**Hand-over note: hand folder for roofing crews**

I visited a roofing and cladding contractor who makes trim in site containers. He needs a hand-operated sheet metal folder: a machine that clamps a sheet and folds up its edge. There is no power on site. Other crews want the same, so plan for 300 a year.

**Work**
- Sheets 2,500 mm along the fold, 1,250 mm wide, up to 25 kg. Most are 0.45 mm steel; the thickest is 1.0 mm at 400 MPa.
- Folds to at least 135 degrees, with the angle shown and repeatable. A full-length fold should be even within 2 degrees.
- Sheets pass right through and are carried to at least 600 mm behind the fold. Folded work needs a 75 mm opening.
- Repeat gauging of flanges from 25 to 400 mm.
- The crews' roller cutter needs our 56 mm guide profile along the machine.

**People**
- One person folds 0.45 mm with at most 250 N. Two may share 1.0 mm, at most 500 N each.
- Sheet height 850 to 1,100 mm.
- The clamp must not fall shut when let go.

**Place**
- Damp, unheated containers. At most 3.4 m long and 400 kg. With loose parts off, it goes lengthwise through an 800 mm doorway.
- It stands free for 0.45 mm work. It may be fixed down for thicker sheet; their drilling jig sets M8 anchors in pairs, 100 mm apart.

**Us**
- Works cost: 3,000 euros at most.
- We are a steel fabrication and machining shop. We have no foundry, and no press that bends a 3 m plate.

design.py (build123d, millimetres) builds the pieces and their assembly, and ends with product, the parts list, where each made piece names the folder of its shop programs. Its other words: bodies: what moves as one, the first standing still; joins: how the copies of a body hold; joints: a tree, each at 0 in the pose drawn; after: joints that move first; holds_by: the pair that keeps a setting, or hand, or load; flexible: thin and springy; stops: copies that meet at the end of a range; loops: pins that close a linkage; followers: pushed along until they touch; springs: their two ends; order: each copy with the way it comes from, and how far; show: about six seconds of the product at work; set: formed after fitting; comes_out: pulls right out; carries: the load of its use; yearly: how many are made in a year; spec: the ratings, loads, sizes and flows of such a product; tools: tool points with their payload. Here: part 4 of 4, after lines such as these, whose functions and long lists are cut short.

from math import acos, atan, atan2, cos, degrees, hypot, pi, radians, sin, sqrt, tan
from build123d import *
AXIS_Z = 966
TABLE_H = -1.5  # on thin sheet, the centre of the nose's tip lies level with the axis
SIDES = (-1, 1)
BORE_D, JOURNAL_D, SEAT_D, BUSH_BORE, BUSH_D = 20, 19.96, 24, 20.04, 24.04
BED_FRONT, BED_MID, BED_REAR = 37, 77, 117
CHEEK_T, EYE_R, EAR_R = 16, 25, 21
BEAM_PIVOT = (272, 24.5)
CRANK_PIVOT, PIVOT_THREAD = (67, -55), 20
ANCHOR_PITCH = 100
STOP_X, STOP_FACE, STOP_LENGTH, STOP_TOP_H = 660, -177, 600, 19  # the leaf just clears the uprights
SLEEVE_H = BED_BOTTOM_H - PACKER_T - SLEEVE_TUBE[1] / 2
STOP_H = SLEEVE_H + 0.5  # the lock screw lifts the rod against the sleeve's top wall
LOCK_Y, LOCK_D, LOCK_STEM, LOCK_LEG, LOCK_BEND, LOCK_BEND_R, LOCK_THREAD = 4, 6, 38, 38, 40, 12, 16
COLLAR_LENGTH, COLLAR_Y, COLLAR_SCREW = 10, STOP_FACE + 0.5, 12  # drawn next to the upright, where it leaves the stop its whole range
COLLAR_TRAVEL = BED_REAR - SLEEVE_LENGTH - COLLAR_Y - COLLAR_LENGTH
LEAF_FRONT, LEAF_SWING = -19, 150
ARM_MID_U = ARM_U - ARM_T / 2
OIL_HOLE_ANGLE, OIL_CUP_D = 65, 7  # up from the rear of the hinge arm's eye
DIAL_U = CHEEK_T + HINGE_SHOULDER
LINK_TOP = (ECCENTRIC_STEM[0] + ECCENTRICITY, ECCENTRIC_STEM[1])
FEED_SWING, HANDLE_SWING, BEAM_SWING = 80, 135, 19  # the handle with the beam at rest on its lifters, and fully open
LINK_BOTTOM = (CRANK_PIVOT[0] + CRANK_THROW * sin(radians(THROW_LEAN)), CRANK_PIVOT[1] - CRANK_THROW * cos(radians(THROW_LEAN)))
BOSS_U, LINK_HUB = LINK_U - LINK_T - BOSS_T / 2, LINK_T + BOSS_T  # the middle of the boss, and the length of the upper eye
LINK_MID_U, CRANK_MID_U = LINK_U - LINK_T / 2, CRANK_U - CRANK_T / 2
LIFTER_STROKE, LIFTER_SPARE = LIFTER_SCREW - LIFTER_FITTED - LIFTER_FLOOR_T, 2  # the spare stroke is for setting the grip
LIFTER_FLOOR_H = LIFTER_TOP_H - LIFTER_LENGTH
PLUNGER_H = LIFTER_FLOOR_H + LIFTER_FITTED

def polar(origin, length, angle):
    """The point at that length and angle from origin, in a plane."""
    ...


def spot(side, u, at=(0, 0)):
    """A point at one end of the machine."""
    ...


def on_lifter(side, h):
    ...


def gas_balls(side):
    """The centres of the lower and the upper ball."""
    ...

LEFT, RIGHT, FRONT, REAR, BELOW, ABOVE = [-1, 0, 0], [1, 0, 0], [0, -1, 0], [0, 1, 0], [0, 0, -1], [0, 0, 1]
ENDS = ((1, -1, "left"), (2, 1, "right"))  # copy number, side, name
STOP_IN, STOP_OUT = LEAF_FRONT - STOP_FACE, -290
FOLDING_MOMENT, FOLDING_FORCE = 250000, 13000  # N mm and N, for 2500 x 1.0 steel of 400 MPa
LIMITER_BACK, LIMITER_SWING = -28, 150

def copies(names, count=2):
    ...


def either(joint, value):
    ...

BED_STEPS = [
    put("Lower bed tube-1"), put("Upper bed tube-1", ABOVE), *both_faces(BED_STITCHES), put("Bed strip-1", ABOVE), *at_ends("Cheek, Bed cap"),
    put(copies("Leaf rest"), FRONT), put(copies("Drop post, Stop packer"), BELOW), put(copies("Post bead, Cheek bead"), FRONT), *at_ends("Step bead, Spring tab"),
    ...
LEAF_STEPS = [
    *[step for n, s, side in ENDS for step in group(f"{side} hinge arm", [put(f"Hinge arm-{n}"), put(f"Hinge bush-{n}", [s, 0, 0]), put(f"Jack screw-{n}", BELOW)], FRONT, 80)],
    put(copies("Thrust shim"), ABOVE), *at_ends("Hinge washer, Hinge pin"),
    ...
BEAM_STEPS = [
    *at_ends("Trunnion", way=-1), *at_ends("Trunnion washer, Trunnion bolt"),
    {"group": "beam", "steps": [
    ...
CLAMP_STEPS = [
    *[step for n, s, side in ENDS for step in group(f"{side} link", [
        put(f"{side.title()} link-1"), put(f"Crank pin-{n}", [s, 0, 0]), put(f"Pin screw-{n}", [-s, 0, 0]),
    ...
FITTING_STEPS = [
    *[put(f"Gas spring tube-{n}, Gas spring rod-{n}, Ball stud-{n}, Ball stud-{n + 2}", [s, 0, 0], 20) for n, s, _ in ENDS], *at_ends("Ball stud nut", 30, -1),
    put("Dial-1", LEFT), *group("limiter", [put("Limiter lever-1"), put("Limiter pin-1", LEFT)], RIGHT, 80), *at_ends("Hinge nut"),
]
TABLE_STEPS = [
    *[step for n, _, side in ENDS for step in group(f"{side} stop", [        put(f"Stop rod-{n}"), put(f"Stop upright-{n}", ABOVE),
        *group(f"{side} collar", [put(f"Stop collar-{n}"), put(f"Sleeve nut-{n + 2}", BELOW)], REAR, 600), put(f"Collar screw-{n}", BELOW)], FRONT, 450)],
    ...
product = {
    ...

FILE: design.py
    "joints": [
        # The leaf swings between the stops' uprights and its bow. At other settings the stops gauge the sheet, and are drawn out once it is clamped; their collars bring them back.
        {"name": "fold", "type": "hinge", "on": "frame", "moves": "leaf", "at": [0, 0, AXIS_Z], "axis": LEFT, "range": [0, LEAF_SWING], "holds_by": "hand"},
        {"name": "clamp", "type": "hinge", "on": "frame", "moves": "handle", "at": spot(0, 0, CRANK_PIVOT), "axis": RIGHT, "range": [0, HANDLE_SWING]},
        {"name": "beam", "type": "hinge", "on": "frame", "moves": "beam", "at": spot(0, 0, BEAM_PIVOT), "axis": LEFT},
        # Each link joins handle and beam: one of its eyes is a joint, and the other closes a loop.
        {"name": "left link", "type": "hinge", "on": "beam", "moves": "left link", "at": spot(-1, LINK_MID_U, LINK_TOP), "axis": RIGHT},
        {"name": "right link", "type": "hinge", "on": "handle", "moves": "right link", "at": spot(1, CRANK_MID_U, LINK_BOTTOM), "axis": RIGHT},
        {"name": "limiter", "type": "hinge", "on": "frame", "moves": "limiter", "at": spot(1, DIAL_U), "axis": RIGHT, "range": [LIMITER_BACK, LIMITER_SWING], "holds_by": ["Hinge nut-2", "Limiter lever-1"]},
        *[joint for n, s, side in ENDS for joint in (
            {"name": f"{side} lifter", "type": "slide", "on": "frame", "moves": f"{side} lifter", "at": on_lifter(s, PLUNGER_H), "axis": ABOVE, "range": [-LIFTER_SPARE, LIFTER_STROKE]},
            {"name": f"{side} gas ball", "type": "ball", "on": "frame", "moves": f"{side} gas tube", "at": gas_balls(s)[0], "axis": RIGHT},
            {"name": f"{side} gas stroke", "type": "slide", "on": f"{side} gas tube", "moves": f"{side} gas rod", "at": gas_balls(s)[1], "axis": (gas_balls(s)[1] - gas_balls(s)[0]).normalized()},
            {"name": f"{side} lock", "type": "screw", "on": "frame", "moves": f"{side} lock", "at": [s * STOP_X, LOCK_Y, AXIS_Z + SLEEVE_H], "axis": ABOVE, "pitch": 1, "range": [-9 * 360, 0], "comes_out": True},
            {"name": f"{side} stop", "type": "slide", "on": "frame", "moves": f"{side} stop", "at": [s * STOP_X, BED_MID, AXIS_Z + STOP_H], "axis": REAR, "range": [STOP_OUT, STOP_IN],
             "after": {f"{side} lock": -360}, "comes_out": True, "holds_by": [f"Lock screw-{n}", f"Stop rod-{n}"]},
            {"name": f"{side} collar", "type": "slide", "on": f"{side} stop", "moves": f"{side} collar", "at": [s * STOP_X, COLLAR_Y, AXIS_Z + SLEEVE_H], "axis": REAR, "range": [0, COLLAR_TRAVEL],
             "holds_by": [f"Stop rod-{n}", f"Collar screw-{n}"]})],
    ],
    "loops": [
        {"between": ["left link", "handle"], "at": spot(-1, CRANK_MID_U, LINK_BOTTOM), "axis": RIGHT},
        {"between": ["right link", "beam"], "at": spot(1, LINK_MID_U, LINK_TOP), "axis": RIGHT},
        *[{"between": [f"{side} gas rod", "leaf"], "type": "ball", "at": gas_balls(s)[1], "axis": RIGHT} for _, s, side in ENDS],
    ],
    "followers": [{"joint": f"{side} lifter", "between": [f"Lifter plunger-{n}", f"End plate-{n}"], "toward": 1} for n, _, side in ENDS],
    "springs": [{"copy": f"Lifter spring-{n}", "from": ["frame", on_lifter(s, LIFTER_FLOOR_H)], "to": [f"{side} lifter", on_lifter(s, PLUNGER_H)]} for n, s, side in ENDS],

    "stops": [
        {"joint": "fold", "at": 0, "between": ["Short leaf tube-1", "Leaf rest-1"]},
        {"joint": "fold", "at": LEAF_SWING, "between": ["Leaf block-2", "Limiter pin-1"]},
        {"joint": "clamp", "at": 0, "between": ["Right link-1", "Crank pivot-2"]},
        {"joint": "clamp", "at": HANDLE_SWING, "between": ["Crank block-2", "Stop pin-2"]},
        {"joint": "limiter", "at": LIMITER_SWING, "between": ["Limiter pin-1", "Leaf block-2"]},
        *[{"joint": f"{side} lifter", "at": LIFTER_STROKE, "between": [f"Lifter screw-{n}", f"Lifter floor-{n}"]} for n, _, side in ENDS],
        *[{"joint": f"{side} stop", "at": STOP_IN, "between": [f"Stop upright-{n}", "Leaf tube-1"]} for n, _, side in ENDS],
        *[{"joint": f"{side} collar", "at": COLLAR_TRAVEL, "between": [f"Stop collar-{n}", f"Stop sleeve-{n}"]} for n, _, side in ENDS],
    ],
    # Everything is worked by hand: there are no drives, supplies or cables.
    # Clamp: bar, arms, crank blocks, crank pins, links, eccentrics, end plates, beam, nose bar, blade. Locked, the handle lies on its stop with 65 N at the bar.
    # Unlocked, the lifters raise it to 80 degrees, where the nose stands 35 up and the bar 195 above the table, so that a sheet of any width is fed
    # under the bar and past the stops. From there the bar must be pushed all the way, with up to 35 N, and springs back from any gap over 5.
    # Locking takes 110 N on a full length of 0.45 sheet, and 200 N on one of 1.0. Past 105 degrees the handle's weight opens the beam fully, and holds it
    # with 35 N at 135 degrees: the nose stands 90 up and the bar lies below the table, for folded work, with nothing standing out more than 250 in front.
    # Fold: bow, leaf tubes, edge bar, sheet; back through blocks, hinge arms, pins and cheeks to the bed. The gas springs hold the hanging leaf
    # on its rests with 15 N m, and balance it to within 8 N m from 15 degrees on. Flanges over 130 meet the beam's face at 140 to 150 degrees.
    # At the bow, 369 from the axis, a full length of 0.45 sheet asks for 190 N and one of 1.0 for 760 N, which takes two operators.
    # With 1.0 the middle of the nose gives 2.5 more than at the sheet's ends, and that of the leaf 1.6. Over the sheet's length the beam's camber makes up 1.5
    # and the edge bar's crown 1.6. Three eighths of a turn of the tie's turnbuckle raise the bed 1.3, which keeps the middle clamped, and an eighth of the bow's
    # raises the leaf 0.3. For 0.45 the tie's is tightened an eighth and the bow's backed off three eighths. Either way a square fold is even within a degree.
    # By its own weight the machine stands against 1190 N at the bow, which is more than a full length of 1.0 asks for. Anchors keep it from sliding.
    "tools": [{"on": "Bed strip-1", "at": [0, BED_MID, AXIS_Z + TABLE_H], "payload_kg": 25}],  # a whole sheet, 2500 x 1250 x 1
    # Bed, leaf and beam are stress-relieved and milled as weldments, the first two before tie, bow and truss go on; adjusters are masked for the coat.
    # Cheeks, end plates and the leaf's slots are milled to their distance from the middle of their weldments; the thrust shims are chosen at assembly.
    # Hinge pins and eccentric nuts are tightened to 250 N m, pivot nuts to 180, the limiter's nut to 160 and pin screws to 95.
    # Setback studs, upper ball studs, jack, pin and lifter screws, and link and trunnion bolts go in with threadlocker.
    "order": [*BED_STEPS, *LEAF_STEPS, *BEAM_STEPS, *FITTING_STEPS, *CLAMP_STEPS, *TABLE_STEPS],
    "show": [
        {"move": {"clamp": FEED_SWING, **either("lock", -360)}, "seconds": 0.8}, {"move": either("stop", STOP_OUT / 2), "seconds": 0.4},
        {"move": {"clamp": 0}, "seconds": 0.8}, {"move": either("stop", 0), "seconds": 0.4}, {"move": either("lock", 0), "seconds": 0.2},
        {"move": {"fold": LEAF_SWING}, "seconds": 1.1}, {"move": {"fold": 0}, "seconds": 0.7},
        {"move": {"clamp": HANDLE_SWING}, "seconds": 0.8}, {"move": {"clamp": 0}, "seconds": 0.7},
        {"move": {"limiter": LEAF_SWING - 90}, "seconds": 0.2}, {"move": {"fold": 90}, "seconds": 0.6}, {"move": {"fold": 0, "limiter": 0}, "seconds": 0.5},
    ],
    "carries": [{"on": ["Bed strip-1", *copies("Rear arm", 3)], "newtons": 250}],
    "spec": {
        "size": [3000, None, 1200],
        "grams": 351000,
        "work": [{"drive": "clamp", "by": "arm", "out": "beam", "travel": BEAM_SWING},
                 {"drive": "fold", "by": "arm", "out": "fold", "travel": LEAF_SWING, "newtons": FOLDING_MOMENT}],
        # The folding force is spread along the sheet's 2500, and turns with the leaf; it is listed as at the start of a fold
        "loads": [{"on": "Nose blade-1", "newtons": FOLDING_FORCE, "way": ABOVE}, {"on": "Edge bar-1", "newtons": FOLDING_FORCE, "way": BELOW},
                  {"joint": "fold", "newton_metres": FOLDING_MOMENT / 1000}, {"joint": "clamp", "newtons": 200}],
        "mates": [["Hinge arm-1", "M8"], ["Cheek-1", "M6"], ["Foot pad-1", f"holes {ANCHOR_PITCH}"]],  # for a gas spring's ball stud, a grease nipple and floor anchors
        "flows": [{"of": of, "in": spot(s, u, polar(at, SEAT_D / 2 + 2, angle)), "out": spot(s, u, polar(at, BORE_D / 2 + 1, angle))}  # from each nipple or hole to its journal
                  for s in SIDES for of, u, at, angle in (("grease", CHEEK_T / 2, BEAM_PIVOT, 90), ("grease", BOSS_U, LINK_TOP, 180), ("oil", ARM_MID_U, (0, 0), OIL_HOLE_ANGLE))],
    },
}
